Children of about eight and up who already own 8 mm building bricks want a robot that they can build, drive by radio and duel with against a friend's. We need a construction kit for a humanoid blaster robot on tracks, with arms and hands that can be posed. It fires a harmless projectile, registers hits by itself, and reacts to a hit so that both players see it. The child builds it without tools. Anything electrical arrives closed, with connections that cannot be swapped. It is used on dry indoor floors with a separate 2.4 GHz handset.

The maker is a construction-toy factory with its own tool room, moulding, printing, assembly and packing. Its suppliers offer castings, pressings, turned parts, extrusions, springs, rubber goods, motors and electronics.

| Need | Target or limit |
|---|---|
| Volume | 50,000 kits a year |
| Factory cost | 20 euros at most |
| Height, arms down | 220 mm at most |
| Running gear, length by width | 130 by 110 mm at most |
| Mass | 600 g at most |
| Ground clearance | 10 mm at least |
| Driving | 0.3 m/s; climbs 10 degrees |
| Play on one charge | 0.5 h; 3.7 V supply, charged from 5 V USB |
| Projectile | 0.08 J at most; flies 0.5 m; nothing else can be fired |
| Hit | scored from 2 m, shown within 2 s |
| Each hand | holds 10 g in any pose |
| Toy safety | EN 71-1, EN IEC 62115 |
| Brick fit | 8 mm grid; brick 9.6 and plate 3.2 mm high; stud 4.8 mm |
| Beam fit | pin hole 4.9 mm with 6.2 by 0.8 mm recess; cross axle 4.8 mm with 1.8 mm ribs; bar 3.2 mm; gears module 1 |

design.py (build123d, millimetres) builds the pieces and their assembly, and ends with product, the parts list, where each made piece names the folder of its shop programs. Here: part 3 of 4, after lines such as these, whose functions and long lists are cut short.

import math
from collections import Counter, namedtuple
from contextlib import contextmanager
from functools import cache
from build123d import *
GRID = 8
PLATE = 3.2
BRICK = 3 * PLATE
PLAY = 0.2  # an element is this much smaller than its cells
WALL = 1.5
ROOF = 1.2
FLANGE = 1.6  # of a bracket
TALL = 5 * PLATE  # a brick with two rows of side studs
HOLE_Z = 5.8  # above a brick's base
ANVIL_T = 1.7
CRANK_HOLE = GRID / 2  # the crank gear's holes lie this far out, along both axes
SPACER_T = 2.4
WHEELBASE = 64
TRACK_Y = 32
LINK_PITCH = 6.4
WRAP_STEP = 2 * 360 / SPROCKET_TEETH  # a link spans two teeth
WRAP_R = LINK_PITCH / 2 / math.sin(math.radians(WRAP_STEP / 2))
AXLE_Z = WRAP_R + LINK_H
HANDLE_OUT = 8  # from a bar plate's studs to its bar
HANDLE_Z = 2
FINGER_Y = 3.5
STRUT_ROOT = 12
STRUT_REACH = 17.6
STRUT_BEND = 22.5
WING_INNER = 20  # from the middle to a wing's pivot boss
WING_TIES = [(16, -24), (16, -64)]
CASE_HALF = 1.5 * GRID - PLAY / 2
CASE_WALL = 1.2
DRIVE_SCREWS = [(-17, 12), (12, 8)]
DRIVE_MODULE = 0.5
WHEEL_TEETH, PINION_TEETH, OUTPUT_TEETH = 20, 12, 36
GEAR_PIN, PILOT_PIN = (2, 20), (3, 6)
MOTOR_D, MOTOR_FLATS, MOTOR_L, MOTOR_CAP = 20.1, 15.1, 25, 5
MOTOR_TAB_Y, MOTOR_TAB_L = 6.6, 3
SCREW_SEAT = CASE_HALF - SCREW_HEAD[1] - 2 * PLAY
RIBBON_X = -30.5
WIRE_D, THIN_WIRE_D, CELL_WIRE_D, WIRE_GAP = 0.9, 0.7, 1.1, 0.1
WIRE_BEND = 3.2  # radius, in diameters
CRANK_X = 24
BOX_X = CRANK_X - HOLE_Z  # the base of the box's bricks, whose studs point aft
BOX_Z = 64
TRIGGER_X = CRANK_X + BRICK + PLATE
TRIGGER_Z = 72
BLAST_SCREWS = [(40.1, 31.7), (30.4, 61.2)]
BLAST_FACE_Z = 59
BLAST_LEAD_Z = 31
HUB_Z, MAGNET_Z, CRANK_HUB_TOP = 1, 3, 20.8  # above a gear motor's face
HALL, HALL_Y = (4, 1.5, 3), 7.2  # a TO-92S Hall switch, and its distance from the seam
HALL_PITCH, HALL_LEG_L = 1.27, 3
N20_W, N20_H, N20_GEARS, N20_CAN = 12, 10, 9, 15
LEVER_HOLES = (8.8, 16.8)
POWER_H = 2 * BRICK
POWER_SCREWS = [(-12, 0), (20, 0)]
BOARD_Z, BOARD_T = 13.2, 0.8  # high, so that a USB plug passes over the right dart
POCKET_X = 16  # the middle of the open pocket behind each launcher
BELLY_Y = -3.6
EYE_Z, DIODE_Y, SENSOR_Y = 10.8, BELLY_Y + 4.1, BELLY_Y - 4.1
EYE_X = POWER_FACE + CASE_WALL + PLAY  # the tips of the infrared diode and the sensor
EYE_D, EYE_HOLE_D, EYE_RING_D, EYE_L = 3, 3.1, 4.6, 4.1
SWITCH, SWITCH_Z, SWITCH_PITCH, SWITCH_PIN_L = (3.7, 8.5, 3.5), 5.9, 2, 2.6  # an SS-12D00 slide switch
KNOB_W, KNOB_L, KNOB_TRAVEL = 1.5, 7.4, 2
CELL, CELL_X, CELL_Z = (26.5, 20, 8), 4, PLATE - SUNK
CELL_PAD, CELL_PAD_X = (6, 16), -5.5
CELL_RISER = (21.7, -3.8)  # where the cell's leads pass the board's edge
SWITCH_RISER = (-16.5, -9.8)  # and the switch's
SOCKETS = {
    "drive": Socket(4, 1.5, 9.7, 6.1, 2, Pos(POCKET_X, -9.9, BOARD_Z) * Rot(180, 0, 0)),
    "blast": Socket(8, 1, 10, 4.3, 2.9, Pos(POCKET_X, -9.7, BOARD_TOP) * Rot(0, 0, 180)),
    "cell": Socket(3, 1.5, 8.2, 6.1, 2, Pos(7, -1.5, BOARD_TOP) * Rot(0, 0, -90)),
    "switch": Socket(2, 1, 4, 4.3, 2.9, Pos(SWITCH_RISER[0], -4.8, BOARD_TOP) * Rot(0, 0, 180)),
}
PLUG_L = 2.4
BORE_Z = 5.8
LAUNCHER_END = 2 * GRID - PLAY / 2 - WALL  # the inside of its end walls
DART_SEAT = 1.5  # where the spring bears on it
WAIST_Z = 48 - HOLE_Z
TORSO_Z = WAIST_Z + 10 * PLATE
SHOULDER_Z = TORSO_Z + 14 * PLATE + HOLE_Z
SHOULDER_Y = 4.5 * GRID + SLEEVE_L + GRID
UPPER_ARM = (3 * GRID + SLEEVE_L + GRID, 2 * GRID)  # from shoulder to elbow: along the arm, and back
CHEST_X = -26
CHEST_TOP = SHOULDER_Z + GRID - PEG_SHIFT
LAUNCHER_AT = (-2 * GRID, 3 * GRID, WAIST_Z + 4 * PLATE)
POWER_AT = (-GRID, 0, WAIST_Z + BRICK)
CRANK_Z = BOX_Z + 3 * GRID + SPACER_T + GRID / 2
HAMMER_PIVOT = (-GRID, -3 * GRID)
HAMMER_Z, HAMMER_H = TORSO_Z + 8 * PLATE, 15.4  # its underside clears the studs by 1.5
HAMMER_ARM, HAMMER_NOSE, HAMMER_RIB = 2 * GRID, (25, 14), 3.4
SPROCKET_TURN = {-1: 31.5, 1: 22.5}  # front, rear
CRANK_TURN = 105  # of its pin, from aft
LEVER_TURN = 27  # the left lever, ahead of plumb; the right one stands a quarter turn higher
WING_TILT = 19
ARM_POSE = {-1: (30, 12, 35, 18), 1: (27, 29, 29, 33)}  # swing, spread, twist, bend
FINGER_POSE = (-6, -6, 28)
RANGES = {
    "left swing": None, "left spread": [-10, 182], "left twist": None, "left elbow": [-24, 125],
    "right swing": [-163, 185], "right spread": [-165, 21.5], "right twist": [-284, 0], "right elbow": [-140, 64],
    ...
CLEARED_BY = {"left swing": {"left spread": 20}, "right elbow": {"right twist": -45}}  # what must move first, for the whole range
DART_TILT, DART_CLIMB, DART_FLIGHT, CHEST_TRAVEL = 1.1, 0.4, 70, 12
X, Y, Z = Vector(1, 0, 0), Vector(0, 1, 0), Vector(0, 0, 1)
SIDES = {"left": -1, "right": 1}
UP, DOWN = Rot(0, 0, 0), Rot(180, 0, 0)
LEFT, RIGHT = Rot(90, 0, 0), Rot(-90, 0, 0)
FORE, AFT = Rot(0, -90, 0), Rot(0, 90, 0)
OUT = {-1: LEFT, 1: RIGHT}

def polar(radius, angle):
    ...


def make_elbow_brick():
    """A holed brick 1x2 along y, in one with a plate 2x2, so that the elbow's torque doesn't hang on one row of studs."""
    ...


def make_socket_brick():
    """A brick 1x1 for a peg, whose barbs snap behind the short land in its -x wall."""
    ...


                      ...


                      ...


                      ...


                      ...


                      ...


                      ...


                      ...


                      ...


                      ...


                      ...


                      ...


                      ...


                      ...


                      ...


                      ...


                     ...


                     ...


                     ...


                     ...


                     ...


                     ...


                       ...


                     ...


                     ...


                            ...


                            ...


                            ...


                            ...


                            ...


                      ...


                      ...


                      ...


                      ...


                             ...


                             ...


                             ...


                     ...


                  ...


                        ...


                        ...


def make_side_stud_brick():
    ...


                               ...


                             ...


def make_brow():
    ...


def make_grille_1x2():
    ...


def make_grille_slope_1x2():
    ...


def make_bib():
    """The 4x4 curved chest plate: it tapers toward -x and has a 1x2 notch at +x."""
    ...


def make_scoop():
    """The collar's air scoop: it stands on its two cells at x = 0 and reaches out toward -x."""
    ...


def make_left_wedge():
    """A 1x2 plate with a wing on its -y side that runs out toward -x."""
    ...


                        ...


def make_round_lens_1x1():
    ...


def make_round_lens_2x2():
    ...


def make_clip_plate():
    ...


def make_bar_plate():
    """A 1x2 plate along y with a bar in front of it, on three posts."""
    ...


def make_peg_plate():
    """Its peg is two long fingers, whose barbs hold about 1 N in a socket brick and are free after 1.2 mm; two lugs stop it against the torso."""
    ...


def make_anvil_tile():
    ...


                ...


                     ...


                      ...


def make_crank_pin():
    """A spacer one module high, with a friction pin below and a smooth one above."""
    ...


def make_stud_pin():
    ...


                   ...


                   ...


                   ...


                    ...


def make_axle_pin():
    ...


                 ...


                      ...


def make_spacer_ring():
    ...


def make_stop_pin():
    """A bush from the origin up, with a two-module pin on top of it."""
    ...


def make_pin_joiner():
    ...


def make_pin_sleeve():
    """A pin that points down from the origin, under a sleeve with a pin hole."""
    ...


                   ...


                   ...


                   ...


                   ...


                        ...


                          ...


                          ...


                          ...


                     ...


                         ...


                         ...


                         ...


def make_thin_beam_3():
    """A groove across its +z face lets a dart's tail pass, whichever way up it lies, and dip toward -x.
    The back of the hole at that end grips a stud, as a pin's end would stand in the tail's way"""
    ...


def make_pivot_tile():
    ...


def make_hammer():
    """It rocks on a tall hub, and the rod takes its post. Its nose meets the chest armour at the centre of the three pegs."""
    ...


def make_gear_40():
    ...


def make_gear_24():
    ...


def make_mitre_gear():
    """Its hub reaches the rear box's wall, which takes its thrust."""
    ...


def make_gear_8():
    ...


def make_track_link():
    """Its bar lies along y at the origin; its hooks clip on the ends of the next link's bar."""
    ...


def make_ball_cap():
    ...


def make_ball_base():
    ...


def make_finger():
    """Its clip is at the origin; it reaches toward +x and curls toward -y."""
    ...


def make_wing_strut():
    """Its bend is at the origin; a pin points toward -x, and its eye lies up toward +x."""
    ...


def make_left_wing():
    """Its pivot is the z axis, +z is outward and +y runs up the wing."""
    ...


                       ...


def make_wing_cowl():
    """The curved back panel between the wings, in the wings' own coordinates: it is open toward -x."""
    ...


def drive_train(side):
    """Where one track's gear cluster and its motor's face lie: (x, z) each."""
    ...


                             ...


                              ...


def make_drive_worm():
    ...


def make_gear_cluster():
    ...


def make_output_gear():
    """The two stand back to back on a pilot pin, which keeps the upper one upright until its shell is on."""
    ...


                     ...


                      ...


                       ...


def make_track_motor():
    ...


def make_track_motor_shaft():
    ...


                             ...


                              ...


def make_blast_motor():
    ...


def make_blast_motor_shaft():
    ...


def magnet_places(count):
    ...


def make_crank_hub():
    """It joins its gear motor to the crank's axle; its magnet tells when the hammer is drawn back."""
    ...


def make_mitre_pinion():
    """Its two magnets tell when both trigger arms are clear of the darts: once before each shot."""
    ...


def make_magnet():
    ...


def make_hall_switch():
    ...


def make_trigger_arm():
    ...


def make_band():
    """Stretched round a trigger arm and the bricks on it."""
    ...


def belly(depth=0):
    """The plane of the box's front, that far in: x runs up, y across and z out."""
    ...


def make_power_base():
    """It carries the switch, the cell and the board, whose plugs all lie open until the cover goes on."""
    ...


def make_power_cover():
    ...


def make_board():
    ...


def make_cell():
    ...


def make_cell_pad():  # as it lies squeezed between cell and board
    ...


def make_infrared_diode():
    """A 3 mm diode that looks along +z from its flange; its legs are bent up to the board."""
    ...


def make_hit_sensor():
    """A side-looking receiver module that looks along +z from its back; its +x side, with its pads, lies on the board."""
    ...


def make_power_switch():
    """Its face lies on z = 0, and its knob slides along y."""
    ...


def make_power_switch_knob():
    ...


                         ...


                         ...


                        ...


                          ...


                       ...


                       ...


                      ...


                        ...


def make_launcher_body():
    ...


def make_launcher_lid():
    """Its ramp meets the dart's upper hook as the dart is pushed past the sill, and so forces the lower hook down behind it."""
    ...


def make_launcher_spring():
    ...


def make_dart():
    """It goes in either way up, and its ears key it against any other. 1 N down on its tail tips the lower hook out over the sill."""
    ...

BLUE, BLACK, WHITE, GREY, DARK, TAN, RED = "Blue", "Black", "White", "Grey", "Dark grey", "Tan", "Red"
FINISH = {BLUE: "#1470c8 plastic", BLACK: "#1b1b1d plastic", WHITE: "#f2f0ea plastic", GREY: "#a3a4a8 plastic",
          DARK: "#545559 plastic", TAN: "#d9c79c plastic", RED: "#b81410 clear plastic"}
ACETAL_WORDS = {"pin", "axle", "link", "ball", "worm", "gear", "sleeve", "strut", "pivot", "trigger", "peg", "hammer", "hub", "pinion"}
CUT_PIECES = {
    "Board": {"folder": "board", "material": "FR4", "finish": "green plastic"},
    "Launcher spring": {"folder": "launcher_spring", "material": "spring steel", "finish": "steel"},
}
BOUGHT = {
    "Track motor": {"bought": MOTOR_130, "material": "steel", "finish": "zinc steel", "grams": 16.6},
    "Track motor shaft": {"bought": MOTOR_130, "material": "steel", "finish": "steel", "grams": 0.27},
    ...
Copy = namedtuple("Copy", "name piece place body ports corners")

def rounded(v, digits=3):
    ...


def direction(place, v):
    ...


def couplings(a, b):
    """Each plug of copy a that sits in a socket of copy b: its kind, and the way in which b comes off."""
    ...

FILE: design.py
class Kit:
    """The building instructions: each element is put in its place in turn, and its ports tell what grips it and whence it comes."""

    def __init__(self):
        self.shapes, self.pieces, self.counts = {}, {}, Counter()
        self.placed, self.joins, self.joints = [], [], []
        self.frame, self.body = Pos(0, 0, AXLE_Z), "chassis"
        self.members, self.steps = [], []

    @contextmanager
    def within(self, place=Location(), body=None):
        before = self.frame, self.body
        self.frame, self.body = self.frame * place, body or self.body
        yield
        self.frame, self.body = before

    @contextmanager
    def aside(self, name, way=None):
        """What is put meanwhile is built aside, and then goes on as one."""
        members, steps = self.members, self.steps
        self.members, self.steps = [], []
        yield
        group, group_steps = self.members, self.steps
        self.members, self.steps = members, steps
        self.steps.append({"group": name, "steps": group_steps})
        self.step("@" + name, group, way)

    def step(self, name, new, way):
        step = {"put": [name]}
        if isinstance(way, str) and way == "wound":
            step["in_place"] = way
        elif isinstance(way, str):  # the other part of a bought unit
            step = self.steps.pop()
            step["put"].append(name)
        elif isinstance(way, list):
            step["path"] = [rounded(direction(self.frame, move)) for move in way]
        elif self.members:
            ways = [off * sign for copy in new for old in self.members for a, b, sign in ((old, copy, 1), (copy, old, -1)) for _, off in couplings(a, b)]
            way = ways[0] if way is None else direction(self.frame, way)
            there, own = ([way.dot(Vector(p)) for copy in copies for p in copy.corners] for copies in (self.members, new))
            step.update({"from": rounded(way, 5), "travel": math.ceil(max(max(there) - min(own), 0)) + 2})
        self.steps.append(step)
        self.members += new

    def put(self, colour, make, at=(0, 0, 0), facing=UP, turn=0, way=None, body=None, joins=()):
        """Puts one element, its own +z facing as given and turned about that. Colour None: it is bought or not moulded."""
        folder = make.__name__.removeprefix("make_")
        piece = f"{colour or ''} {folder.replace('_', ' ')}".strip().capitalize()
        if folder not in self.shapes:
            self.shapes[folder] = (shape := make()), shape.bounding_box()
        shape, size = self.shapes[folder]
        material = "PC" if colour == RED else "acetal (POM)" if ACETAL_WORDS & set(folder.split("_")) else "ABS"
        self.pieces[piece] = {"folder": folder, "material": material, "finish": FINISH[colour]} if colour else {**CUT_PIECES, **BOUGHT}[piece]
        self.counts[piece] += 1
        place = self.frame * Pos(at) * facing * Rot(0, 0, turn)
        placed_ports = [p._replace(at=(place * Pos(p.at)).position, way=direction(place, p.way)) for p in shape.ports]
        corners = [tuple((place * Pos(x, y, z)).position) for x in (size.min.X, size.max.X) for y in (size.min.Y, size.max.Y) for z in (size.min.Z, size.max.Z)]
        new = Copy(f"{piece}-{self.counts[piece]}", shape, place, body or self.body, placed_ports, corners)
        for old in self.placed:
            if kinds := {kind for a, b in ((old, new), (new, old)) for kind, _ in couplings(a, b)}:
                self.joins.append([old.name, new.name, "snap" if kinds & {"barbed pin", "bar"} or old.body != new.body else "press"])
        self.joins += [[other, new.name, how] for other, how in joins]
        self.placed.append(new)
        self.step(new.name, [new], way)
        return new.name

    def joint(self, name, on, at, axis, kind="hinge", **more):
        """The joint that moves the body of the same name."""
        self.joints.append({"name": name, "type": kind, "on": on, "moves": name, "at": self.point(at), "axis": rounded(direction(self.frame, axis), 6), **{k: v for k, v in more.items() if v}})

    def point(self, at):
        return rounded((self.frame * Pos(at)).position)

    def copies(self, piece):
        return [copy.place * copy.piece for copy in self.placed if copy.name.rpartition("-")[0] == piece]

    def named(self, piece=None, body=None):
        return [copy.name for copy in self.placed if piece in (None, copy.name.rpartition("-")[0]) and body in (None, copy.body)]


def worm_turn(worm_place, wheel_place, teeth, module):
    """How far a worm is turned about its axis, so that its crest lies in a gap of its wheel."""
    wheel = worm_place.inverse() * wheel_place
    hub, step = wheel.position, 360 / teeth
    foot = (wheel.inverse() * Pos(0, 0, hub.Z)).position
    gap = (math.floor(math.degrees(math.atan2(foot.Y, foot.X)) / step) + 0.5) * step
    gap_z = (wheel * Pos(*polar(module * teeth / 2, gap))).position.Z
    return math.degrees(math.atan2(hub.Y, hub.X)) - 360 * gap_z / (math.pi * module)


def bearing(a, b):
    return math.degrees(math.atan2(b[1] - a[1], b[0] - a[0]))


def level(base, plates):
    return base + plates * PLATE


# ---------------------------------------------------------------- building it


def build_twin_drive(kit):
    right_shell = kit.put(DARK, make_right_drive_shell, facing=LEFT)
    for (x, z), _ in map(drive_train, SIDES.values()):
        kit.put(None, make_gear_pin, (x, GEAR_PIN[1] / 2, z), LEFT, way=-Y, joins=[(right_shell, "press")])
    for side, s in reversed(SIDES.items()):
        (x, z), (face, motor_z) = drive_train(s)
        toward = bearing((WHEELBASE / 2, 0), (x, z))
        cluster_turn = toward + 180 + 180 / PINION_TEETH + (toward - SPROCKET_TURN[1]) * OUTPUT_TEETH / PINION_TEETH
        cluster, motor = Pos(x, 0, z) * OUT[s] * Rot(0, 0, -s * cluster_turn), Pos(face, 0, motor_z) * AFT * Rot(0, 0, 90)
        output = dict(at=(WHEELBASE / 2, 0, 0), facing=OUT[s], turn=-s * SPROCKET_TURN[1], way=-Y, body=f"{side} track")
        if s > 0:
            kit.put(WHITE, make_output_gear, **output)
            kit.put(None, make_pilot_pin, (WHEELBASE / 2, PILOT_PIN[1] / 2, 0), LEFT, way=-Y, body="right track")
        kit.put(WHITE, make_gear_cluster, facing=cluster, way=-Y, body=f"{side} cluster")
        with kit.aside(f"{side} motor", way=-Y):
            kit.put(None, make_track_motor, facing=motor)
            shaft = kit.put(None, make_track_motor_shaft, facing=motor, way="with", body=f"{side} worm")
            kit.put(WHITE, make_drive_worm, facing=motor, turn=worm_turn(motor, cluster, WHEEL_TEETH, DRIVE_MODULE), way=X, body=f"{side} worm", joins=[(shaft, "press")])
        if s < 0:
            kit.put(WHITE, make_output_gear, **output)
        kit.joint(f"{side} track", "chassis", (WHEELBASE / 2, s * TRACK_Y, 0), -Y)
        kit.joint(f"{side} cluster", "chassis", (x, 0, z), -Y)
        kit.joint(f"{side} worm", "chassis", (face, 0, motor_z), X)
    kit.put(DARK, make_left_drive_shell, facing=LEFT, way=-Y)
    for x, z in DRIVE_SCREWS:
        kit.put(None, make_case_screw, (x, -SCREW_SEAT, z), LEFT, way=-Y)


def build_running_gear(kit, side, s):
    """One track's frame of beams, its two gears and its side strip."""
    kit.put(BLACK, make_pin, (-24, s * 12, 0), OUT[s])
    kit.put(BLACK, make_cross_beam_5, (-24, s * 16, 0), LEFT)
    for end, body in ((1, f"{side} track"), (-1, f"{side} idler")):
        x, turn = end * WHEELBASE / 2, SPROCKET_TURN[end]
        kit.put(BLACK, make_axle_5, (x, s * 24, 0), LEFT, turn, way=Y * s, body=body)
        if end > 0:
            kit.put(BLACK, make_cross_beam_6, (28, s * 16, 0), LEFT, way=Y * s)
        kit.put(GREY, make_bush, (x, s * 24, 0), LEFT, turn, way=Y * s, body=body)
        kit.put(GREY, make_gear_40, (x, s * TRACK_Y, 0), LEFT, turn, body=body)
        kit.put(BLACK, make_cross_beam_4, (end * 20, s * 40, 0), LEFT, 90 - end * 90, way=Y * s)
    kit.joint(f"{side} idler", "chassis", (-WHEELBASE / 2, s * TRACK_Y, 0), -Y)
    for y in (s * 16, s * 40):
        for x in (-8, 8):
            kit.put(BLUE, make_long_pin, (x, y, 4))
        kit.put(BLACK, make_beam_3, (0, y, -8))
        kit.put(BLACK, make_long_pin, (0, y, -4), DOWN)
    kit.put(BLACK, make_beam_4, (0, s * 28, 0), turn=90)
    for y in (s * 16, s * 40):
        kit.put(BLACK, make_beam_3, (0, y, 8))
    for x in (-24, -16, 16, 24):
        kit.put(BLUE, make_stud_pin, (x, s * 44, 0), OUT[s])
    kit.put(BLUE, make_tile_1x8, (-4, s * 44, 0), OUT[s])


def build_bumper(kit, x, top):
    for y in (-16, 16):
        kit.put(BLUE, make_long_pin, (x, y, 4))
    kit.put(WHITE, make_beam_5, (x, 0, -8), turn=90)
    for y in (-8, 8) if top == 8 else (0,):
        kit.put(BLUE, make_long_pin, (x, y, -4), DOWN)
    kit.put(WHITE, make_beam_3, (x, 0, 0), turn=90)
    kit.put(WHITE, make_beam_5, (x, 0, 8), turn=90)
    if top > 8:
        for y in (-8, 8):
            kit.put(BLACK, make_long_pin, (x, y, 12))
        kit.put(WHITE, make_beam_5, (x, 0, top), turn=90)


def build_legs(kit, side, s):
    """The beams that carry the waist on the twin drive, and the waist's bottom course.
    The front leg, the waist and an L-shaped brace make a pinned triangle, which also holds the rear leg and the rear box."""
    for x in (-32, -24, 40):
        kit.put(BLACK, make_pin, (x, s * 12, 24), OUT[s])
    with kit.aside(f"{side} legs", way=[Y * s * (GRID + 1), Z * 4 * GRID]):
        kit.put(BLUE, make_bent_beam_2x4, (-24, s * 16, 24), LEFT, -90)
        kit.put(TAN, make_pin, (-24, s * 12, 48), OUT[s])
        kit.put(BLUE, make_holed_brick_1x4, (-16, s * 8, WAIST_Z))
        kit.put(BLACK, make_pin if s > 0 else make_long_pin, (-24, s * 12, 32), OUT[s])
        kit.put(BLACK, make_bent_beam_3x5, (8, s * 8, 32), RIGHT)
        if s < 0:  # a spacer, and the pin that ties both braces together through it
            kit.put(BLACK, make_long_pin, (-16, -4, 32), LEFT)
            kit.put(BLACK, make_beam_2, (-20, 0, 32), LEFT)
        kit.put(BLACK, make_pin, (8, s * 12, 32), OUT[s])
        kit.put(BLACK, make_bent_beam_2x5, (40, s * 16, 32), LEFT)
    kit.put(BLUE, make_long_pin, (-8, s * 12, 48), OUT[-s])
    kit.put(BLACK, make_long_pin, (8, s * 12, 48), OUT[-s])
    kit.put(BLUE, make_holed_brick_1x4, (0, s * 16, WAIST_Z))
    kit.put(BLUE, make_pin, (0, s * 20, 48), OUT[s])
    kit.put(BLUE, make_holed_brick_1x4, (0, s * 24, WAIST_Z))


def plug_in(kit, name, make, lift=False):
    """lift: the plug comes down onto the board before it slides home."""
    size = SOCKETS[name]
    with kit.within(Pos(POWER_AT) * size.place):
        kit.put(None, make, way=[Y * (size.deep - 1), Z * GRID] if lift else Y, joins=[(kit.named(f"{name} socket".capitalize())[0], "press")])


def switch_place():
    return belly(CASE_WALL + PLAY / 2).location * Pos(SWITCH_Z, BELLY_Y)


def build_power_box(kit):
    with kit.aside("power box"):
        with kit.within(Pos(POWER_AT)):
            base = kit.put(BLACK, make_power_base)
            switch = kit.put(None, make_power_switch, facing=switch_place(), way=Z, joins=[(base, "press")])
            knob = kit.put(None, make_power_switch_knob, facing=switch_place() * Pos(0, KNOB_TRAVEL / 2), way="with", body="power switch")
            kit.joint("power switch", "chassis", switch_place().position, -Y, "slide", range=[0, KNOB_TRAVEL], holds_by=[switch, knob])
            cell = kit.put(None, make_cell, (CELL_X, 0, CELL_Z), way=Z)
            kit.put(None, make_cell_pad, (CELL_PAD_X, 0, CELL_Z + CELL[2]), way=Z, joins=[(cell, "glue")])
            with kit.aside("board", way=Z):
                board = kit.put(None, make_board, (0, 0, BOARD_Z))
                for size, make in zip(SOCKETS.values(), (make_drive_socket, make_blast_socket, make_cell_socket, make_switch_socket)):
                    kit.put(None, make, facing=size.place, way=direction(size.place, Z), joins=[(board, "solder")])
                for make, y in ((make_infrared_diode, DIODE_Y), (make_hit_sensor, SENSOR_Y)):
                    kit.put(None, make, (EYE_X + EYE_L, y, EYE_Z), FORE, way=-Z, joins=[(board, "solder")])
        for name, make in (("cell", make_cell_plug), ("switch", make_switch_plug)):
            plug_in(kit, name, make, lift=True)
        with kit.within(Pos(POWER_AT)):
            kit.put(BLACK, make_power_cover, way=Z)
            for x, y in POWER_SCREWS:
                kit.put(None, make_case_screw, (x, y, PLATE - ROOF), DOWN, way=-Z)
            kit.put(BLUE, make_brick_1x1, (-20, 0, -BRICK))


def build_waist(kit):
    for side, s in SIDES.items():
        with kit.aside(f"{side} hip"):
            kit.put(BLUE, make_plate_2x6, (-8, s * 20, level(WAIST_Z, 3)))
            kit.put(WHITE, make_brick_1x4, (-16, s * 16, level(WAIST_Z, 4)))
            with kit.aside(f"{side} launcher"), kit.within(Pos(LAUNCHER_AT[0], s * LAUNCHER_AT[1], LAUNCHER_AT[2])):
                body = kit.put(GREY, make_launcher_body)
                kit.put(None, make_launcher_spring, (DART_SEAT, 0, BORE_Z), AFT, way=Z)
                kit.put(DARK, make_launcher_lid, way=Z, joins=[(body, "weld")])
    build_power_box(kit)
    for plates in (3, 6):
        kit.put(BLUE, make_brick_1x1, (-28, 8, level(WAIST_Z, plates)))
    for s in SIDES.values():
        kit.put(BLUE, make_curved_slope_1x2, (-24, s * 24, level(WAIST_Z, 7)))
        kit.put(BLUE, make_plate_1x2, (-8, s * 24, level(WAIST_Z, 7)))
        kit.put(BLUE, make_tile_1x2, (-8, s * 24, level(WAIST_Z, 8)))
        for plates in (7, 8):
            kit.put(BLUE, make_plate_1x4, (-16, s * 16, level(WAIST_Z, plates)))
        kit.put(BLUE, make_plate_2x6, (-8, s * 12, level(WAIST_Z, 9)))
        kit.put(BLUE, make_brick_1x1, (12, s * 8, TORSO_Z))
    plug_in(kit, "drive", make_drive_plug)


def build_blast_motors(kit):
    """Each motor parks by its own Hall switch, so a shot leaves the armour alone, and a hit fires no dart."""
    shell = kit.put(DARK, make_right_blast_shell, facing=LEFT)
    hubs = (("crank", CRANK_X, make_crank_hub, CRANK_TURN + 135, 1), ("trigger pinion", TRIGGER_X, make_mitre_pinion, LEVER_TURN + 45, 2))
    for body, x, make, turn, magnets in hubs:
        kit.put(None, make_hall_switch, (x, HALL_Y, BLAST_FACE_Z + MAGNET_Z), way=-Y, joins=[(shell, "glue")])
        with kit.aside(f"{body} motor", way=-Y), kit.within(Pos(x, 0, BLAST_FACE_Z)):
            kit.put(None, make_blast_motor, turn=90)
            with kit.within(Rot(0, 0, turn), body):
                shaft = kit.put(None, make_blast_motor_shaft, way="with")
                hub = kit.put(GREY, make, way=Z, joins=[(shaft, "press")])
                for place in magnet_places(magnets):
                    kit.put(None, make_magnet, facing=place, way=direction(place, Z), joins=[(hub, "press")])
        kit.joint(body, "chassis", (x, 0, CRANK_Z if body == "crank" else BLAST_FACE_Z), Z)
    kit.put(DARK, make_left_blast_shell, facing=LEFT, way=-Y)
    for x, z in BLAST_SCREWS:
        kit.put(None, make_case_screw, (x, -SCREW_SEAT, z), LEFT, way=-Y)


def build_rear_box(kit):
    def course(colour, make, y, z, plates, turn=0):
        kit.put(colour, make, (level(BOX_X, plates), y, BOX_Z + z), AFT, turn)

    with kit.aside("rear box", way=Z):
        build_blast_motors(kit)
        shaft = dict(at=(TRIGGER_X, 0, TRIGGER_Z), facing=LEFT, turn=-90 - LEVER_TURN, way=Y, body="trigger shaft")
        kit.put(BLACK, make_axle_10, **shaft)
        kit.put(GREY, make_mitre_gear, **shaft)
        kit.put(GREY, make_bush, **{**shaft, "at": (TRIGGER_X, -GRID, TRIGGER_Z), "way": -Y})
        kit.joint("trigger shaft", "chassis", (TRIGGER_X, 0, TRIGGER_Z), -Y, after={f"{side} dart.slide": DART_FLIGHT for side in SIDES})
        for side, s in SIDES.items():
            kit.put(BLACK, make_short_pin, (TRIGGER_X, s * 12, 48), OUT[s])
            with kit.aside(f"{side} box wall"):
                course(BLUE, make_holed_brick_1x6, s * 16, 0, 4)
                kit.put(DARK, make_stud_pin, (TRIGGER_X, s * 12, 80), OUT[-s])
            course(BLUE, make_plate_1x5, s * 16, -4, 3)
        course(BLUE, make_plate_1x5, 0, 20, 3, 90)
        for s in SIDES.values():
            course(BLUE, make_holed_brick_1x6, s * 16, 0, 0)
            course(BLUE, make_brick_1x1, s * 8, 20, 0)
            course(BLACK, make_plate_1x5, s * 16, -4, 7)
            course(BLACK, make_plate_2x4, s * 12, 0, 8)
        course(BLUE, make_holed_brick_1x1, 0, 20, 0, 90)
        course(BLACK, make_plate_1x5, 0, 20, 7, 90)
        for z in (-20, 20):
            course(BLACK, make_plate_1x5, 0, z, 8, 90)
        for z in (-16, 0, 16):
            course(WHITE, make_tile_2x3, -8, z, 9, 90)
            course(WHITE, make_tile_2x2, 12, z, 9)
        with kit.within(Pos(CRANK_X, 0, 0) * Rot(0, 0, CRANK_TURN - 45), "crank"):
            kit.put(BLACK, make_axle_3, (0, 0, CRANK_Z - GRID))
            kit.put(GREY, make_spacer_ring, (0, 0, CRANK_Z - (GRID + SPACER_T) / 2))
            kit.put(DARK, make_gear_24, (0, 0, CRANK_Z))
    for s in SIDES.values():
        kit.put(BLACK, make_long_pin, (32, s * 20, 32), OUT[s])
        kit.put(BLACK, make_pin, (16, s * 20, 32), OUT[s])
        kit.put(TAN, make_pin, (CRANK_X, s * 20, 48), OUT[s])
        kit.put(BLACK, make_tee_beam, (CRANK_X, s * 24, 32), LEFT)
        kit.put(TAN, make_stud_pin, (CRANK_X, s * 28, 40), OUT[s])
        kit.put(TAN, make_stud_pin, (CRANK_X, s * 20, 56), OUT[s])
        for z in (72, 80):
            kit.put(TAN, make_short_pin, (CRANK_X, s * 20, z), OUT[-s])
        kit.put(WHITE, make_thin_beam_3, (CRANK_X, s * 22, BOX_Z), OUT[s], -s * 90)
        kit.put(WHITE, make_thin_beam_4, (CRANK_X - 4, s * 22, 80), LEFT)
    plug_in(kit, "blast", make_blast_plug)


def build_lever(kit, side, s):
    turn = -90 - LEVER_TURN if s < 0 else LEVER_TURN - 180
    with kit.within(Pos(TRIGGER_X, 0, TRIGGER_Z) * OUT[s] * Rot(0, 0, turn), "trigger shaft"):
        kit.put(GREY, make_half_bush, (0, 0, 22))
        with kit.aside(f"{side} lever"):
            arm = kit.put(GREY, make_trigger_arm, (0, 0, 28))
            for x, colour in zip(LEVER_HOLES, (BLUE, GREY)):
                kit.put(colour, make_pin, (x, 0, 32))
                kit.put(BLACK, make_holed_brick_1x1, (x, HOLE_Z, 36), LEFT)
                kit.put(BLACK, make_plate_1x1, (x, HOLE_Z + PLATE, 36), LEFT)
            kit.put(None, make_band, (sum(LEVER_HOLES) / 2, 0, 28), way="wound", joins=[(arm, "tie")])
        kit.put(GREY, make_gear_8, (0, 0, 36))


def build_hammer(kit):
    """The crank rocks the hammer inside the torso. Its nose pushes the chest armour 7.5, off its pegs and past the waist's edge"""
    long = 4 * GRID
    throw, rod = CRANK_HOLE * math.sqrt(2), math.hypot(long, GRID)
    crank_pin = Vector(CRANK_X, 0) + Vector(polar(throw, CRANK_TURN))
    pivot = Vector(HAMMER_PIVOT)
    apart = (crank_pin - pivot).length
    lean = bearing(tuple(pivot), tuple(crank_pin)) + math.degrees(math.acos((HAMMER_ARM**2 + apart**2 - rod**2) / (2 * HAMMER_ARM * apart)))
    wrist = pivot + Vector(polar(HAMMER_ARM, lean))
    for make, plates in ((make_plate_2x2, 4), (make_plate_2x2, 5), (make_pivot_tile, 6)):
        kit.put(BLACK, make, pivot + Vector(0, GRID / 2, level(TORSO_Z, plates)))
    kit.put(BLACK, make_hammer, pivot + Z * HAMMER_Z, turn=lean, body="hammer")
    kit.put(BLACK, make_crank_pin, crank_pin + Z * (CRANK_Z + GRID / 2), body="crank")
    with kit.within(Pos(wrist) * Rot(0, 0, bearing(tuple(wrist), tuple(crank_pin)) - math.degrees(math.atan2(GRID, long)))):
        kit.put(BLACK, make_bent_beam_2x5, (long, 0, CRANK_Z + 2 * GRID), DOWN, body="rod")
    kit.joint("hammer", "chassis", pivot + Z * (HAMMER_Z + HAMMER_H / 2), Z)
    kit.joint("rod", "crank", crank_pin + Z * (CRANK_Z + 2 * GRID), Z)
    return {"between": ["rod", "hammer"], "at": kit.point(wrist + Z * (CRANK_Z + 2 * GRID)), "axis": [0, 0, 1]}

def build_torso(kit):
    def lay(colour, make, x, y, plates, turn=0):
        return kit.put(colour, make, (x, y, level(TORSO_Z, plates)), turn=turn)

    for x in (-20, 4):
        lay(BLUE, make_brick_1x3, x, 0, 0, 90)
    for s in SIDES.values():
        lay(BLUE, make_brick_1x2, -8, s * 8, 0)
        for x in (-20, -12, -4):
            lay(WHITE if x == -12 else BLUE, make_inverted_slope_1x2, x, s * 20, 0, -s * 90)
        lay(BLUE, make_plate_4x4, -8, s * 20, 3)
    lay(BLUE, make_plate_1x4, -8, 0, 3)
    for x, make in ((-20, make_socket_brick), (4, make_brick_1x1)):
        lay(BLUE, make, x, 0, 4)
        for s in SIDES.values():
            lay(BLUE, make_brick_1x3, x, s * 16, 4, 90)
    loop = build_hammer(kit)
    for plates in (4, 7, 10):
        for s in SIDES.values():
            lay(BLUE, make_holed_brick_1x4, -8, s * 32, plates)
    for plates in (7, 10):
        for s in SIDES.values():
            lay(BLUE, make_brick_1x2, -20, s * 20, plates, 90)
            lay(BLUE, make_brick_1x1, 4, s * 24, plates)
    lay(BLUE, make_plate_2x6, -16, -4, 13, 90)
    lay(BLUE, make_plate_1x2, 0, -24, 13)
    lay(BLUE, make_plate_1x4, -8, -32, 13)
    lay(BLUE, make_plate_2x4, -8, 28, 13)
    lay(BLACK, make_brick_1x3, -20, 0, 14, 90)
    with kit.aside("wing root", way=Z):  # each strut runs through two holed bricks, which plates hold from below and above
        lay(BLACK, make_brick_2x3, 0, 0, 14, 90)
        lay(BLACK, make_plate_1x3, 4, 0, 13)
        for s in SIDES.values():
            lay(BLACK, make_plate_2x3, 4, s * 12, 13)
            lay(BLACK, make_brick_1x2, -4, s * 20, 14, 90)
            for x in (4, 12):
                lay(BLACK, make_holed_brick_1x1, x, s * 16, 14, 90)
        lay(BLACK, make_brick_1x3, 12, 0, 14, 90)
    for side, s in SIDES.items():
        lay(WHITE, make_brick_1x2, -16, s * 32, 14)
        lay(BLACK, make_holed_brick_1x2, 0, s * 32, 14)
        lay(BLACK, make_socket_brick, -20, s * 16, 14)
        for x in (-20, 4):
            lay(BLACK, make_brick_1x1, x, s * 24, 14)
        lay(BLUE, make_plate_2x3, -12, s * 28, 17)
        lay(BLUE, make_plate_2x3, -12, s * 12, 17)
        with kit.aside(f"{side} shoulder blade"):
            lay(WHITE, make_plate_2x2, 8, s * 28, 17)
            lay(WHITE, make_inverted_bow_1x2, 12, s * 28, 15, -s * 90)
    lay(BLUE, make_plate_1x3, -12, 0, 17)
    lay(BLUE, make_plate_2x3, 8, -8, 17, 90)
    lay(BLUE, make_plate_2x2, 8, 12, 17)
    lay(BLUE, make_plate_1x2, -16, 0, 18)
    for plates in (18, 19):
        lay(BLUE, make_plate_1x3, 4, 0, plates)
        for s in SIDES.values():
            lay(BLUE, make_plate_2x3, 4, s * 12, plates)
    for s in SIDES.values():
        lay(WHITE, make_plate_2x2, -16, s * 28, 18)
        lay(BLACK, make_plate_2x2, -16, s * 12, 18)
        lay(BLUE, make_plate_2x3, 4, s * 28, 18)
        lay(BLUE, make_tile_1x3, 4, s * 32, 19)
        lay(BLUE, make_plate_1x3, 4, s * 24, 19)
        lay(BLUE, make_tile_1x3, 4, s * 24, 20)
        lay(BLACK, make_tile_1x3, 4, s * 16, 20)
    for x, s in ((-4, 1), (4, -1), (12, 1)):
        lay(BLUE, make_jumper_1x2, x, s * 4, 20, 90)
        lay(BLUE, make_tile_1x1, x, -s * 8, 20)
    return loop


def build_pod(kit, side, s):
    with kit.aside(f"{side} pod"), kit.within(Pos(-16, s * 28, level(TORSO_Z, 19))):
        kit.put(BLACK, make_pod_brick, turn=90)
        kit.put(RED, make_round_lens_1x1, (-GRID, 0, HOLE_Z), FORE)
        kit.put(BLUE, make_hood_2x2, (0, 0, BRICK))
        with kit.aside(f"{side} pod gun"):
            kit.put(BLACK, make_ball_cap, (0, s * 2 * GRID, HOLE_Z), turn=-s * 90)
            kit.put(BLACK, make_ball_base, (0, s * 2 * GRID, HOLE_Z), DOWN, 180)


def build_head(kit):
    with kit.aside("head"), kit.within(Pos(0, 0, level(TORSO_Z, 22))):
        kit.put(BLUE, make_plate_2x4, (0, 0, -PLATE))
        for x in (-12, 12):
            kit.put(BLUE, make_brick_1x2, (x, 0, 0), turn=90)
            kit.put(BLUE, make_plate_1x2, (x, 0, BRICK), turn=90)
        kit.put(WHITE, make_tile_1x2, (12, 0, TALL - PLATE), turn=90)
        kit.put(BLACK, make_bracket_2x2, (-12, 0, TALL - PLATE), turn=180)
        kit.put(RED, make_visor, (-2 * GRID - FLANGE, 0, TALL / 2), FORE)
        for s in SIDES.values():
            kit.put(BLACK, make_side_stud_brick, (0, s * 4, 0), turn=90 - s * 90)
            for z, colour in ((4, BLUE), (12, WHITE)):
                kit.put(colour, make_plate_1x3, (4, s * GRID, z), OUT[s])
                kit.put(BLUE, make_curved_slope_1x2, (8, s * (GRID + PLATE), z), OUT[s], 180)
            kit.put(BLUE, make_slope_1x1, (-4, s * (GRID + PLATE), 4), OUT[s])
            kit.put(WHITE, make_clip_plate, (-4, s * (GRID + PLATE), 12), OUT[s])
        kit.put(WHITE, make_hood_2x2, (0, 0, TALL), turn=180)
        kit.put(BLUE, make_brow, (-16, 0, TALL))
        kit.put(BLACK, make_plate_1x2, (-12, 0, TALL + PLATE), turn=90)
        kit.put(BLACK, make_grille_1x2, (-12, 0, TALL + 2 * PLATE), turn=90)


def build_chest(kit):
    def clad(colour, make, down, y, plates, turn=0):
        return kit.put(colour, make, (CHEST_X - plates * PLATE, y, CHEST_TOP - down), FORE, turn)

    with kit.aside("chest armour"), kit.within(body="chest"):
        clad(BLUE, make_plate_2x4, 24, 0, 1)
        clad(BLACK, make_plate_2x2, 8, 0, 0)
        clad(BLACK, make_plate_2x6, 24, 0, 0, 90)
        clad(BLACK, make_anvil_tile, 20, 0, -ANVIL_T / PLATE, 90)
        peg = clad(BLACK, make_peg_plate, 40, 0, 0)
        clad(BLUE, make_plate_1x2, 44, 0, 1, 90)
        clad(BLACK, make_bracket_1x2, 4, 0, 1)
        for side, s in SIDES.items():
            clad(WHITE, make_plate_2x2, 24, s * 16, 1)
            with kit.aside(f"{side} chest side", way=-X):
                clad(BLACK, make_plate_1x4, 12, s * 24, 1, 90)
                clad(BLACK, make_peg_plate, 8, s * 16, 0)
                clad(BLACK, make_plate_1x2, 8, s * 28, 0)
                for y in (16, 32):
                    clad(BLACK, make_bracket_1x2, 4, s * y, 1)
        clad(BLUE, make_bib, 24, 0, 2)
        for plates in (2, 3):
            clad(BLACK, make_plate_1x2, 12, 0, plates, 90)
        clad(RED, make_lens_1x2, 12, 0, 4, 90)
        for s in SIDES.values():
            clad(WHITE, make_curved_slope_1x3, 4, s * 12, 2, -s * 90)
            clad(WHITE, make_hood_2x2, 8, s * 32, 2, -s * 90)
            clad(RED, make_lens_1x1, 12, s * 20, 2)
            clad(WHITE, make_tile_1x2, 24, s * 20, 2)
            clad(BLACK, make_grille_slope_1x2, 48, s * 4, 2)
        clad(BLUE, make_plate_1x4, 52, 0, 1, 90)
        top = (CHEST_X - 2 * PLATE + GRID / 2, CHEST_TOP + FLANGE)
        for (side, s), wedge in zip(SIDES.items(), (make_left_wedge, make_right_wedge)):
            with kit.aside(f"{side} chest wedge"):
                clad(WHITE, wedge, 40, s * 12, 1)
                clad(BLACK, make_plate_1x3, 44, s * 12, 0)
            clad(BLACK, make_slope_1x1, 44, s * 12, 2, 180)
            clad(BLACK, make_slope_1x1, 52, s * 12, 2)
            kit.put(BLUE, make_tile_1x3, (top[0], s * 28, top[1]), turn=90)
            kit.put(BLACK, make_slope_1x1, (top[0], s * 12, top[1]))
        kit.put(WHITE, make_scoop, (top[0], 0, top[1]))
    peg_copy = next(copy for copy in kit.placed if copy.name == peg)
    socket_brick = next(copy.name for copy in kit.placed if "peg" in dict(couplings(peg_copy, copy)))
    kit.joint("chest", "chassis", (CHEST_X, 0, CHEST_TOP - 3 * GRID), -X, "slide", range=[0, CHEST_TRAVEL], comes_out=True, holds_by=[peg, socket_brick])


def build_blaster(kit):
    """On top of the right forearm, along it."""
    deck = 2 * BRICK - HOLE_Z
    kit.put(BLUE, make_plate_2x3, (20, 0, level(deck, -3)))
    for plates in (-2, -1):
        kit.put(BLUE, make_plate_2x4, (24, 0, level(deck, plates)))
    kit.put(BLUE, make_holed_brick_1x2, (36, 0, deck), turn=90)
    for y in (-4, 4):
        kit.put(BLUE, make_holed_brick_1x6, (8, y, deck))
        kit.put(WHITE, make_slope_1x3, (12, y, deck + BRICK), turn=180)
    for x in (-8, 32):
        kit.put(RED, make_round_lens_2x2, (x, 0, deck + BRICK))
    with kit.within(Pos(40, 0, deck + HOLE_Z) * AFT):
        kit.put(BLACK, make_axle_pin)
        kit.put(BLACK, make_stop_pin)
        kit.put(BLUE, make_pin_joiner, (0, 0, 24))
        kit.put(BLACK, make_pin, (0, 0, 32))
        kit.put(BLUE, make_pin_joiner, (0, 0, 40))
        kit.put(BLACK, make_stop_pin, (0, 0, 64), DOWN)


def build_forearm(kit, side, s):
    """Its x runs from the elbow to the claw, z is the elbow's axis, and s * y is its inner side."""
    flank, bar_x = GRID + FLANGE, 28 + HANDLE_OUT
    kit.put(BLACK, make_plate_2x3, (20, 0, level(-HOLE_Z, -1)))
    kit.put(BLACK, make_elbow_brick, (20, 0, -HOLE_Z))
    kit.put(BLACK, make_plate_1x2, (20, 0, level(-HOLE_Z, 1)), turn=90)
    knuckles = kit.put(BLACK, make_bar_plate, (28, 0, level(-HOLE_Z, 1)))
    for y in (-1, 1):
        kit.put(BLACK, make_bracket_2x2, (24, y * 4, level(-HOLE_Z, 2)), turn=y * 90)
    thumb_bar = kit.put(BLACK, make_bar_plate, (28, 0, level(-HOLE_Z, -2)))
    kit.put(BLUE, make_curved_slope_2x2, (24, s * flank, BRICK - HOLE_Z - GRID), OUT[s], s * 90)
    bar_z = level(-HOLE_Z, 1) + HANDLE_Z
    digits = [("inner finger", (bar_x, s * FINGER_Y, bar_z), LEFT, knuckles), ("outer finger", (bar_x, -s * FINGER_Y, bar_z), LEFT, knuckles),
              ("thumb", (bar_x, s * FINGER_Y, bar_z - BRICK), RIGHT, thumb_bar)]
    for (digit, at, facing, bar), angle in zip(digits, FINGER_POSE):
        name = kit.put(BLACK, make_finger, at, facing, angle, body=f"{side} {digit}")
        kit.joint(f"{side} {digit}", f"{side} elbow", at, direction(facing, Z), range=RANGES[f"{side} {digit}"], holds_by=[bar, name])
    if s > 0:
        build_blaster(kit)
    else:
        kit.put(RED, make_round_lens_2x2, (24, 0, BRICK - HOLE_Z))


def build_ball_hinge(kit, names, on, sleeve, toward, bend):
    """A base that turns in the sleeve, which lies toward that angle, and a cap that turns on the base."""
    base = kit.put(BLACK, make_ball_base, facing=Rot(0, 0, toward) * DOWN, body=names[0])
    cap = kit.put(BLACK, make_ball_cap, turn=bend, body=names[1])
    kit.joint(names[0], on, (0, 0, 0), Vector(polar(1, toward)), range=RANGES[names[0]], after=CLEARED_BY.get(names[0]), holds_by=[sleeve, base])
    kit.joint(names[1], names[0], (0, 0, 0), Z, range=RANGES[names[1]], after=CLEARED_BY.get(names[1]), holds_by=[base, cap])


def build_arm(kit, side, s):
    swing, spread, twist, bend = ARM_POSE[s]
    long, back = UPPER_ARM
    hanging = Plane((0, 0, 0), x_dir=-Z, z_dir=-X).location
    with kit.aside(f"{side} arm"):
        sleeve = kit.put(BLACK, make_pin_sleeve, (0, s * 4.5 * GRID, SHOULDER_Z), OUT[s])
        with kit.within(Pos(0, s * SHOULDER_Y, SHOULDER_Z) * Rot(0, swing, 0) * hanging):
            build_ball_hinge(kit, (f"{side} swing", f"{side} spread"), "chassis", sleeve, s * 90, -s * spread)
            with kit.within(Rot(0, 0, -s * spread), f"{side} spread"):
                with kit.aside(f"{side} upper arm"):
                    kit.put(BLACK, make_arm_brick, (16, 0, -back - HOLE_Z), turn=180)
                    for plates in (-2, -1):
                        kit.put(WHITE, make_plate_2x2, (16, 0, level(-HOLE_Z, plates)))
                    kit.put(BLACK, make_arm_brick, (16, 0, -HOLE_Z))
                    for y in (-4, 4):
                        kit.put(BLACK, make_grille_1x2, (16, y, BRICK - HOLE_Z))
                    kit.put(BLUE, make_plate_1x3, (16, -s * GRID, -back / 2), OUT[-s], 90)
                    sleeve = kit.put(BLACK, make_pin_sleeve, (3 * GRID, 0, -back), AFT)
                with kit.aside(f"{side} lower arm"), kit.within(Pos(long, 0, -back) * Rot(s * twist, 0, 0)):
                    build_ball_hinge(kit, (f"{side} twist", f"{side} elbow"), f"{side} spread", sleeve, 180, s * bend)
                    with kit.aside(f"{side} forearm"), kit.within(Rot(0, 0, s * bend), f"{side} elbow"):
                        build_forearm(kit, side, s)


def build_wings(kit):
    bend = Vector(2 * GRID + STRUT_ROOT, 0, SHOULDER_Z)
    reach, rise = polar(STRUT_REACH, STRUT_BEND)
    pivot = bend + Vector(reach, 0, rise)
    wings = Pos(pivot) * Rot(0, -WING_TILT, 0)

    def half(s, make):
        with kit.within(wings, "wings"):
            kit.put(BLUE, make, (0, s * WING_INNER, 0), LEFT)
            pin_name = kit.put(BLACK, make_long_pin, (0, s * WING_INNER, 0), OUT[s])
        strut = kit.put(BLACK, make_wing_strut, bend + Y * s * 16, LEFT)
        kit.put(BLACK, make_stud_pin, bend + Y * s * 12, OUT[-s])
        with kit.within(wings, "wings"):
            kit.put(BLACK, make_beam_2, (0, s * 8, -4), LEFT, 90)
        return [strut, pin_name]

    with kit.aside("wing pack"):
        friction = half(-1, make_left_wing)
        with kit.within(wings, "wings"):
            for x, z in WING_TIES:
                kit.put(BLACK, make_axle_7, (x, 0, z), LEFT)
            kit.put(BLACK, make_wing_cowl, facing=LEFT, way=Y)
        with kit.aside("right wing"):
            half(1, make_right_wing)
        with kit.within(wings, "wings"):
            for s in SIDES.values():
                kit.put(BLUE, make_pin, (GRID, s * 24, 12))
            kit.put(BLUE, make_holed_brick_1x8, (GRID - HOLE_Z, 0, 16), AFT, 90)
            kit.put(BLUE, make_tile_1x8, (GRID - HOLE_Z + BRICK, 0, 16), AFT, 90)
    kit.joint("wings", "chassis", pivot, -Y, range=RANGES["wings"], holds_by=friction)


def build_track(kit, s):
    """Forty links, each clipped to the next, round the two gears."""
    top = [(LINK_PITCH * k - WHEELBASE / 2, WRAP_R) for k in range(round(WHEELBASE / LINK_PITCH))]
    wrap = [(WHEELBASE / 2 + x, z) for x, z in (polar(WRAP_R, 90 - WRAP_STEP * k) for k in range(round(180 / WRAP_STEP)))]
    bars = top + wrap + [(-x, -z) for x, z in top + wrap]
    links = [kit.put(BLACK, make_track_link, (a[0], s * TRACK_Y, a[1]), Rot(0, -bearing(a, b), 0), way="wound") for a, b in zip(bars, bars[1:] + bars[:1])]
    kit.joins += [[a, b, "linked"] for a, b in zip(links, links[1:] + links[:1])]  # open hooks that snap on a bar
    return links


def load_dart(kit, side, s):
    x, y, z = LAUNCHER_AT
    launcher = kit.named("Grey launcher body")[s > 0]
    dart = kit.put(RED, make_dart, (x, s * y, z + BORE_Z), way=-X, body=f"{side} dart", joins=[(launcher, "snap")])
    kit.joint(f"{side} dart", "chassis", (x + LAUNCHER_END + WALL / 2, s * y, z + BORE_Z), (-X).rotate(Axis.Y, DART_CLIMB), "turn-slide", about=[0, 1, 0],
              range={"turn": [0, DART_TILT], "slide": [0, DART_FLIGHT]}, after={f"{side} dart.turn": DART_TILT}, comes_out=True, holds_by=[dart, launcher])


def build():
    kit = Kit()
    build_twin_drive(kit)
    for side, s in SIDES.items():
        build_running_gear(kit, side, s)
    build_bumper(kit, -40, top=8)
    build_bumper(kit, 48, top=16)
    for side, s in SIDES.items():
        build_legs(kit, side, s)
    build_waist(kit)
    build_rear_box(kit)
    for side, s in SIDES.items():
        build_lever(kit, side, s)
    loop = build_torso(kit)
    build_head(kit)
    for side, s in SIDES.items():
        build_pod(kit, side, s)
    build_chest(kit)
    build_wings(kit)
    tracks = {}
    for side, s in SIDES.items():
        tracks[side] = build_track(kit, s)
        load_dart(kit, side, s)
        build_arm(kit, side, s)
    return kit, loop, tracks


# ---------------------------------------------------------------- wiring

RISERS = {"drive": (16.5, -18.4), "blast": (17.6, -18.4)}  # x and y of each lead, in the gap behind the waist
UNDER_WAIST_Z = 39


def wire(kit, d, colour, *points):
    return {"d": d, "finish": f"{colour} rubber", "through": [["chassis", kit.point(at), rounded(Vector(way).normalized())] for at, way in points]}


def bends(d, *corners):
    """The points and directions of a lead that runs straight from corner to corner, and rounds each."""
    corners = [Vector(p) for p in corners]
    ways = [(b - a).normalized() for a, b in zip(corners, corners[1:])]
    points = [(corners[0], ways[0])]
    for corner, into, out in zip(corners[1:], ways, ways[1:]):
        reach = d * max(WIRE_BEND * math.tan(math.radians(into.get_angle(out) / 2)), 1)
        points += [(corner - into * reach, into), (corner + out * reach, out)]
    return [*points, (corners[-1], ways[-1])]


def plug_pole(name, k):
    """Where core k leaves its plug, in the power box's coordinates."""
    size = SOCKETS[name]
    return (size.place * Pos((k - (size.poles - 1) / 2) * size.pitch, PLUG_L, size.high / 2)).position


def riser(name, y, pole):
    """The corners by which a core leaves the gap behind the waist and enters its plug."""
    x, middle = RISERS[name]
    pole += Vector(POWER_AT)
    return [(x, middle + y, pole.Z), (pole.X, middle + y, pole.Z), pole]


def drive_ribbon(kit):
    """Four cores from the track motors: out of the case's front, in a slack loop under the waist, and up behind it to the drive plug."""
    cores, (riser_x, riser_y) = [], RISERS["drive"]
    for k, (side, s) in enumerate(((-1, -1), (-1, 1), (1, -1), (1, 1))):
        y, (_, (face, z)) = (k - 1.5) * (WIRE_D + WIRE_GAP), drive_train(side)
        tab = Vector(face - MOTOR_L - MOTOR_TAB_L, s * MOTOR_TAB_Y, z)
        inside = [((-19, s * 3.6, 0.8), (-1, -s * 0.6, 1)), ((-29, y, 9.5), (-1, 0, 1.4))] if side < 0 else [((-16, y, 15.6), -X), ((-26.5, y, 13.6), -X)]
        loop = [((-22.5, y, UNDER_WAIST_Z), X), ((y - 16.5, -GRID, UNDER_WAIST_Z), -Y), ((-9, riser_y + y, UNDER_WAIST_Z - 3.5), X)]
        rise = bends(WIRE_D, (2, riser_y + y, UNDER_WAIST_Z), (riser_x, riser_y + y, UNDER_WAIST_Z), *riser("drive", y, plug_pole("drive", k)))
        cores.append(wire(kit, WIRE_D, "black", (tab, -X), *inside, ((RIBBON_X, y, 17.6), Z), ((RIBBON_X, y, 31), Z), *loop, *rise))
    return cores


def hall_leg(x, k):
    """The end of a Hall switch's leg: supply, ground or output."""
    return Vector(x + (k - 1) * HALL_PITCH, HALL_Y, BLAST_FACE_Z + MAGNET_Z - HALL[2] / 2 - HALL_LEG_L)


def blast_lead(kit):
    """Eight cores from the gear motors and the Hall switches: out of their case's notch, across behind the waist and up to the blast plug."""
    d, pitch, low = THIN_WIRE_D, THIN_WIRE_D + WIRE_GAP, BLAST_LEAD_Z
    end, (riser_x, riser_y) = BLAST_FACE_Z - N20_GEARS - N20_CAN, RISERS["blast"]
    slots = [(k - 3.5) * pitch for k in range(SOCKETS["blast"].poles)]
    tab_y, tab_z, gather = GRID / 2, end - MOTOR_TAB_L + 0.6, CRANK_X - 4
    inside = [  # each core's corners, and the x at which it falls into line
        ([(CRANK_X - 0.9, -tab_y, tab_z)], gather),
        *[([(TRIGGER_X - 0.9, s * tab_y, tab_z)], TRIGGER_X - GRID) for s in SIDES.values()],
        ([hall_leg(TRIGGER_X, 2), (TRIGGER_X + HALL_PITCH, HALL_Y, end + 4), (TRIGGER_X, HALL_Y, end + 1), (TRIGGER_X, HALL_Y, low)], TRIGGER_X),
        ([(CRANK_X - 0.9, tab_y, tab_z)], gather),
        *[([hall_leg(CRANK_X, k), (hall_leg(CRANK_X, k).X, HALL_Y, low)], gather) for k in (2, 1, 0)],
    ]
    cores = []
    for k, (y, (start, x)) in enumerate(zip(slots, inside)):
        z, gap_x = WAIST_Z + 2 + k * pitch, RISERS["drive"][0]
        across = [(gap_x - 2, y, low), (gap_x - 2, y, z), (gap_x + 0.1, -CASE_HALF + PLAY, z), (riser_x, riser_y + y, z)]
        cores.append(wire(kit, d, "black", *bends(d, *start, (x, y, low), *across, *riser("blast", y, plug_pole("blast", len(slots) - 1 - k)))))
    for k in range(2):  # the trigger's Hall switch takes supply and ground from the crank's
        a, b, sag = hall_leg(CRANK_X, k), hall_leg(TRIGGER_X, k), Vector(0, 2, -4 - k)
        cores.append(wire(kit, d, "black", *bends(d, a, a + sag, b + sag, b)))
    return cores


def box_leads(kit):
    """The leads of the cell and of the switch, round the board's edge to their plugs on top of it."""
    leads, (riser_x, riser_y) = [], CELL_RISER
    low, high = CELL_Z + CELL[2] / 2, POWER_H - ROOF - CELL_WIRE_D
    with kit.within(Pos(POWER_AT)):
        for k, (d, colour, off) in enumerate(((THIN_WIRE_D, "white", 1.1), (CELL_WIRE_D, "black", 0.2), (CELL_WIRE_D, "red", -0.9))):
            y = riser_y + off
            rise = bends(d, (CELL_X + CELL[0] / 2, y, low), (riser_x, y, low), (riser_x, y, high), (POCKET_X + 1.5, y, high))
            leads.append(wire(kit, d, colour, *rise, (plug_pole("cell", k), -X)))
        for k, colour in enumerate(("red", "black")):
            pole, pin = plug_pole("switch", k), switch_place() * Pos(0.15, -k * SWITCH_PITCH, k / 2 - SWITCH[2] - SWITCH_PIN_L + 0.2)
            rise = bends(THIN_WIRE_D, (pole.X, SWITCH_RISER[1], BOARD_Z - 0.4), (pole.X, SWITCH_RISER[1], pole.Z), pole)
            leads.append(wire(kit, THIN_WIRE_D, colour, (pin.position, (0, -0.8, 1)), *rise))
    return leads


def gear_trains(kit, tracks):
    couples = [{"follows": "trigger pinion", "drive": "trigger shaft", "ratio": -1, "between": kit.named("Grey mitre pinion") + kit.named("Grey mitre gear")}]
    for side, s in SIDES.items():
        track, cluster, idler, worm_body = (f"{side} {name}" for name in ("track", "cluster", "idler", "worm"))
        gears = kit.named("White gear cluster", cluster)
        couples.append({"follows": cluster, "drive": track, "ratio": -OUTPUT_TEETH / PINION_TEETH, "between": gears + kit.named("White output gear", track)})
        couples.append({"follows": worm_body, "drive": cluster, "ratio": s * WHEEL_TEETH, "between": kit.named("White drive worm", worm_body) + gears})
        sprockets = kit.named("Grey gear 40", idler) + kit.named("Grey gear 40", track)
        couples += [{"follows": idler, "drive": track, "ratio": 1, "between": sprockets, "belt": link} for link in tracks[side]]
    return couples


if __name__ == "__main__":
    kit, loop, tracks = build()
    assembly = Compound(children=[
        *kit.copies("Band"),  # Band
        *kit.copies("Black anvil tile"),  # Black anvil tile
        *kit.copies("Black arm brick"),  # Black arm brick
        *kit.copies("Black axle 10"),  # Black axle 10
        *kit.copies("Black axle 3"),  # Black axle 3
        *kit.copies("Black axle 5"),  # Black axle 5
        *kit.copies("Black axle 7"),  # Black axle 7
        *kit.copies("Black axle pin"),  # Black axle pin
        *kit.copies("Black ball base"),  # Black ball base
        *kit.copies("Black ball cap"),  # Black ball cap
        *kit.copies("Black bar plate"),  # Black bar plate
        *kit.copies("Black beam 2"),  # Black beam 2
        *kit.copies("Black beam 3"),  # Black beam 3
        *kit.copies("Black beam 4"),  # Black beam 4
        *kit.copies("Black bent beam 2x5"),  # Black bent beam 2x5
        *kit.copies("Black bent beam 3x5"),  # Black bent beam 3x5
        *kit.copies("Black bracket 1x2"),  # Black bracket 1x2
        *kit.copies("Black bracket 2x2"),  # Black bracket 2x2
        *kit.copies("Black brick 1x1"),  # Black brick 1x1
        *kit.copies("Black brick 1x2"),  # Black brick 1x2
        *kit.copies("Black brick 1x3"),  # Black brick 1x3
        *kit.copies("Black brick 2x3"),  # Black brick 2x3
        *kit.copies("Black crank pin"),  # Black crank pin
        *kit.copies("Black cross beam 4"),  # Black cross beam 4
        *kit.copies("Black cross beam 5"),  # Black cross beam 5
        *kit.copies("Black cross beam 6"),  # Black cross beam 6
        *kit.copies("Black elbow brick"),  # Black elbow brick
        *kit.copies("Black finger"),  # Black finger
        *kit.copies("Black grille 1x2"),  # Black grille 1x2
        *kit.copies("Black grille slope 1x2"),  # Black grille slope 1x2
        *kit.copies("Black hammer"),  # Black hammer
        *kit.copies("Black holed brick 1x1"),  # Black holed brick 1x1
        *kit.copies("Black holed brick 1x2"),  # Black holed brick 1x2
        *kit.copies("Black long pin"),  # Black long pin
        *kit.copies("Black peg plate"),  # Black peg plate
        *kit.copies("Black pin"),  # Black pin
        *kit.copies("Black pin sleeve"),  # Black pin sleeve
        *kit.copies("Black pivot tile"),  # Black pivot tile
        *kit.copies("Black plate 1x1"),  # Black plate 1x1
        *kit.copies("Black plate 1x2"),  # Black plate 1x2
        *kit.copies("Black plate 1x3"),  # Black plate 1x3
        *kit.copies("Black plate 1x4"),  # Black plate 1x4
        *kit.copies("Black plate 1x5"),  # Black plate 1x5
        *kit.copies("Black plate 2x2"),  # Black plate 2x2
        *kit.copies("Black plate 2x3"),  # Black plate 2x3
        *kit.copies("Black plate 2x4"),  # Black plate 2x4
        *kit.copies("Black plate 2x6"),  # Black plate 2x6
        *kit.copies("Black pod brick"),  # Black pod brick
        *kit.copies("Black power base"),  # Black power base
        *kit.copies("Black power cover"),  # Black power cover
        *kit.copies("Black short pin"),  # Black short pin
        *kit.copies("Black side stud brick"),  # Black side stud brick
        *kit.copies("Black slope 1x1"),  # Black slope 1x1
        *kit.copies("Black socket brick"),  # Black socket brick
        *kit.copies("Black stop pin"),  # Black stop pin
        *kit.copies("Black stud pin"),  # Black stud pin
        *kit.copies("Black tee beam"),  # Black tee beam
        *kit.copies("Black tile 1x3"),  # Black tile 1x3
        *kit.copies("Black track link"),  # Black track link
        *kit.copies("Black wing cowl"),  # Black wing cowl
        *kit.copies("Black wing strut"),  # Black wing strut
        *kit.copies("Blast motor"),  # Blast motor
        *kit.copies("Blast motor shaft"),  # Blast motor shaft
        *kit.copies("Blast plug"),  # Blast plug
        *kit.copies("Blast socket"),  # Blast socket
        *kit.copies("Blue bent beam 2x4"),  # Blue bent beam 2x4
        *kit.copies("Blue bib"),  # Blue bib
        *kit.copies("Blue brick 1x1"),  # Blue brick 1x1
        *kit.copies("Blue brick 1x2"),  # Blue brick 1x2
        *kit.copies("Blue brick 1x3"),  # Blue brick 1x3
        *kit.copies("Blue brow"),  # Blue brow
        *kit.copies("Blue curved slope 1x2"),  # Blue curved slope 1x2
        *kit.copies("Blue curved slope 2x2"),  # Blue curved slope 2x2
        *kit.copies("Blue holed brick 1x1"),  # Blue holed brick 1x1
        *kit.copies("Blue holed brick 1x2"),  # Blue holed brick 1x2
        *kit.copies("Blue holed brick 1x4"),  # Blue holed brick 1x4
        *kit.copies("Blue holed brick 1x6"),  # Blue holed brick 1x6
        *kit.copies("Blue holed brick 1x8"),  # Blue holed brick 1x8
        *kit.copies("Blue hood 2x2"),  # Blue hood 2x2
        *kit.copies("Blue inverted slope 1x2"),  # Blue inverted slope 1x2
        *kit.copies("Blue jumper 1x2"),  # Blue jumper 1x2
        *kit.copies("Blue left wing"),  # Blue left wing
        *kit.copies("Blue long pin"),  # Blue long pin
        *kit.copies("Blue pin"),  # Blue pin
        *kit.copies("Blue pin joiner"),  # Blue pin joiner
        *kit.copies("Blue plate 1x2"),  # Blue plate 1x2
        *kit.copies("Blue plate 1x3"),  # Blue plate 1x3
        *kit.copies("Blue plate 1x4"),  # Blue plate 1x4
        *kit.copies("Blue plate 1x5"),  # Blue plate 1x5
        *kit.copies("Blue plate 2x2"),  # Blue plate 2x2
        *kit.copies("Blue plate 2x3"),  # Blue plate 2x3
        *kit.copies("Blue plate 2x4"),  # Blue plate 2x4
        *kit.copies("Blue plate 2x6"),  # Blue plate 2x6
        *kit.copies("Blue plate 4x4"),  # Blue plate 4x4
        *kit.copies("Blue right wing"),  # Blue right wing
        *kit.copies("Blue slope 1x1"),  # Blue slope 1x1
        *kit.copies("Blue socket brick"),  # Blue socket brick
        *kit.copies("Blue stud pin"),  # Blue stud pin
        *kit.copies("Blue tile 1x1"),  # Blue tile 1x1
        *kit.copies("Blue tile 1x2"),  # Blue tile 1x2
        *kit.copies("Blue tile 1x3"),  # Blue tile 1x3
        *kit.copies("Blue tile 1x8"),  # Blue tile 1x8
        *kit.copies("Board"),  # Board
        *kit.copies("Case screw"),  # Case screw
        *kit.copies("Cell"),  # Cell
        *kit.copies("Cell pad"),  # Cell pad
        *kit.copies("Cell plug"),  # Cell plug
        *kit.copies("Cell socket"),  # Cell socket
        *kit.copies("Dark grey gear 24"),  # Dark grey gear 24
        *kit.copies("Dark grey launcher lid"),  # Dark grey launcher lid
        *kit.copies("Dark grey left blast shell"),  # Dark grey left blast shell
        *kit.copies("Dark grey left drive shell"),  # Dark grey left drive shell
        *kit.copies("Dark grey right blast shell"),  # Dark grey right blast shell
        *kit.copies("Dark grey right drive shell"),  # Dark grey right drive shell
        *kit.copies("Dark grey stud pin"),  # Dark grey stud pin
        *kit.copies("Drive plug"),  # Drive plug
        *kit.copies("Drive socket"),  # Drive socket
        *kit.copies("Gear pin"),  # Gear pin
        *kit.copies("Grey bush"),  # Grey bush
        *kit.copies("Grey crank hub"),  # Grey crank hub
        *kit.copies("Grey gear 40"),  # Grey gear 40
        *kit.copies("Grey gear 8"),  # Grey gear 8
        *kit.copies("Grey half bush"),  # Grey half bush
        *kit.copies("Grey launcher body"),  # Grey launcher body
        *kit.copies("Grey mitre gear"),  # Grey mitre gear
        *kit.copies("Grey mitre pinion"),  # Grey mitre pinion
        *kit.copies("Grey pin"),  # Grey pin
        *kit.copies("Grey spacer ring"),  # Grey spacer ring
        *kit.copies("Grey trigger arm"),  # Grey trigger arm
        *kit.copies("Hall switch"),  # Hall switch
        *kit.copies("Hit sensor"),  # Hit sensor
        *kit.copies("Infrared diode"),  # Infrared diode
        *kit.copies("Launcher spring"),  # Launcher spring
        *kit.copies("Magnet"),  # Magnet
        *kit.copies("Pilot pin"),  # Pilot pin
        *kit.copies("Power switch"),  # Power switch
        *kit.copies("Power switch knob"),  # Power switch knob
        *kit.copies("Red dart"),  # Red dart
        *kit.copies("Red lens 1x1"),  # Red lens 1x1
        *kit.copies("Red lens 1x2"),  # Red lens 1x2
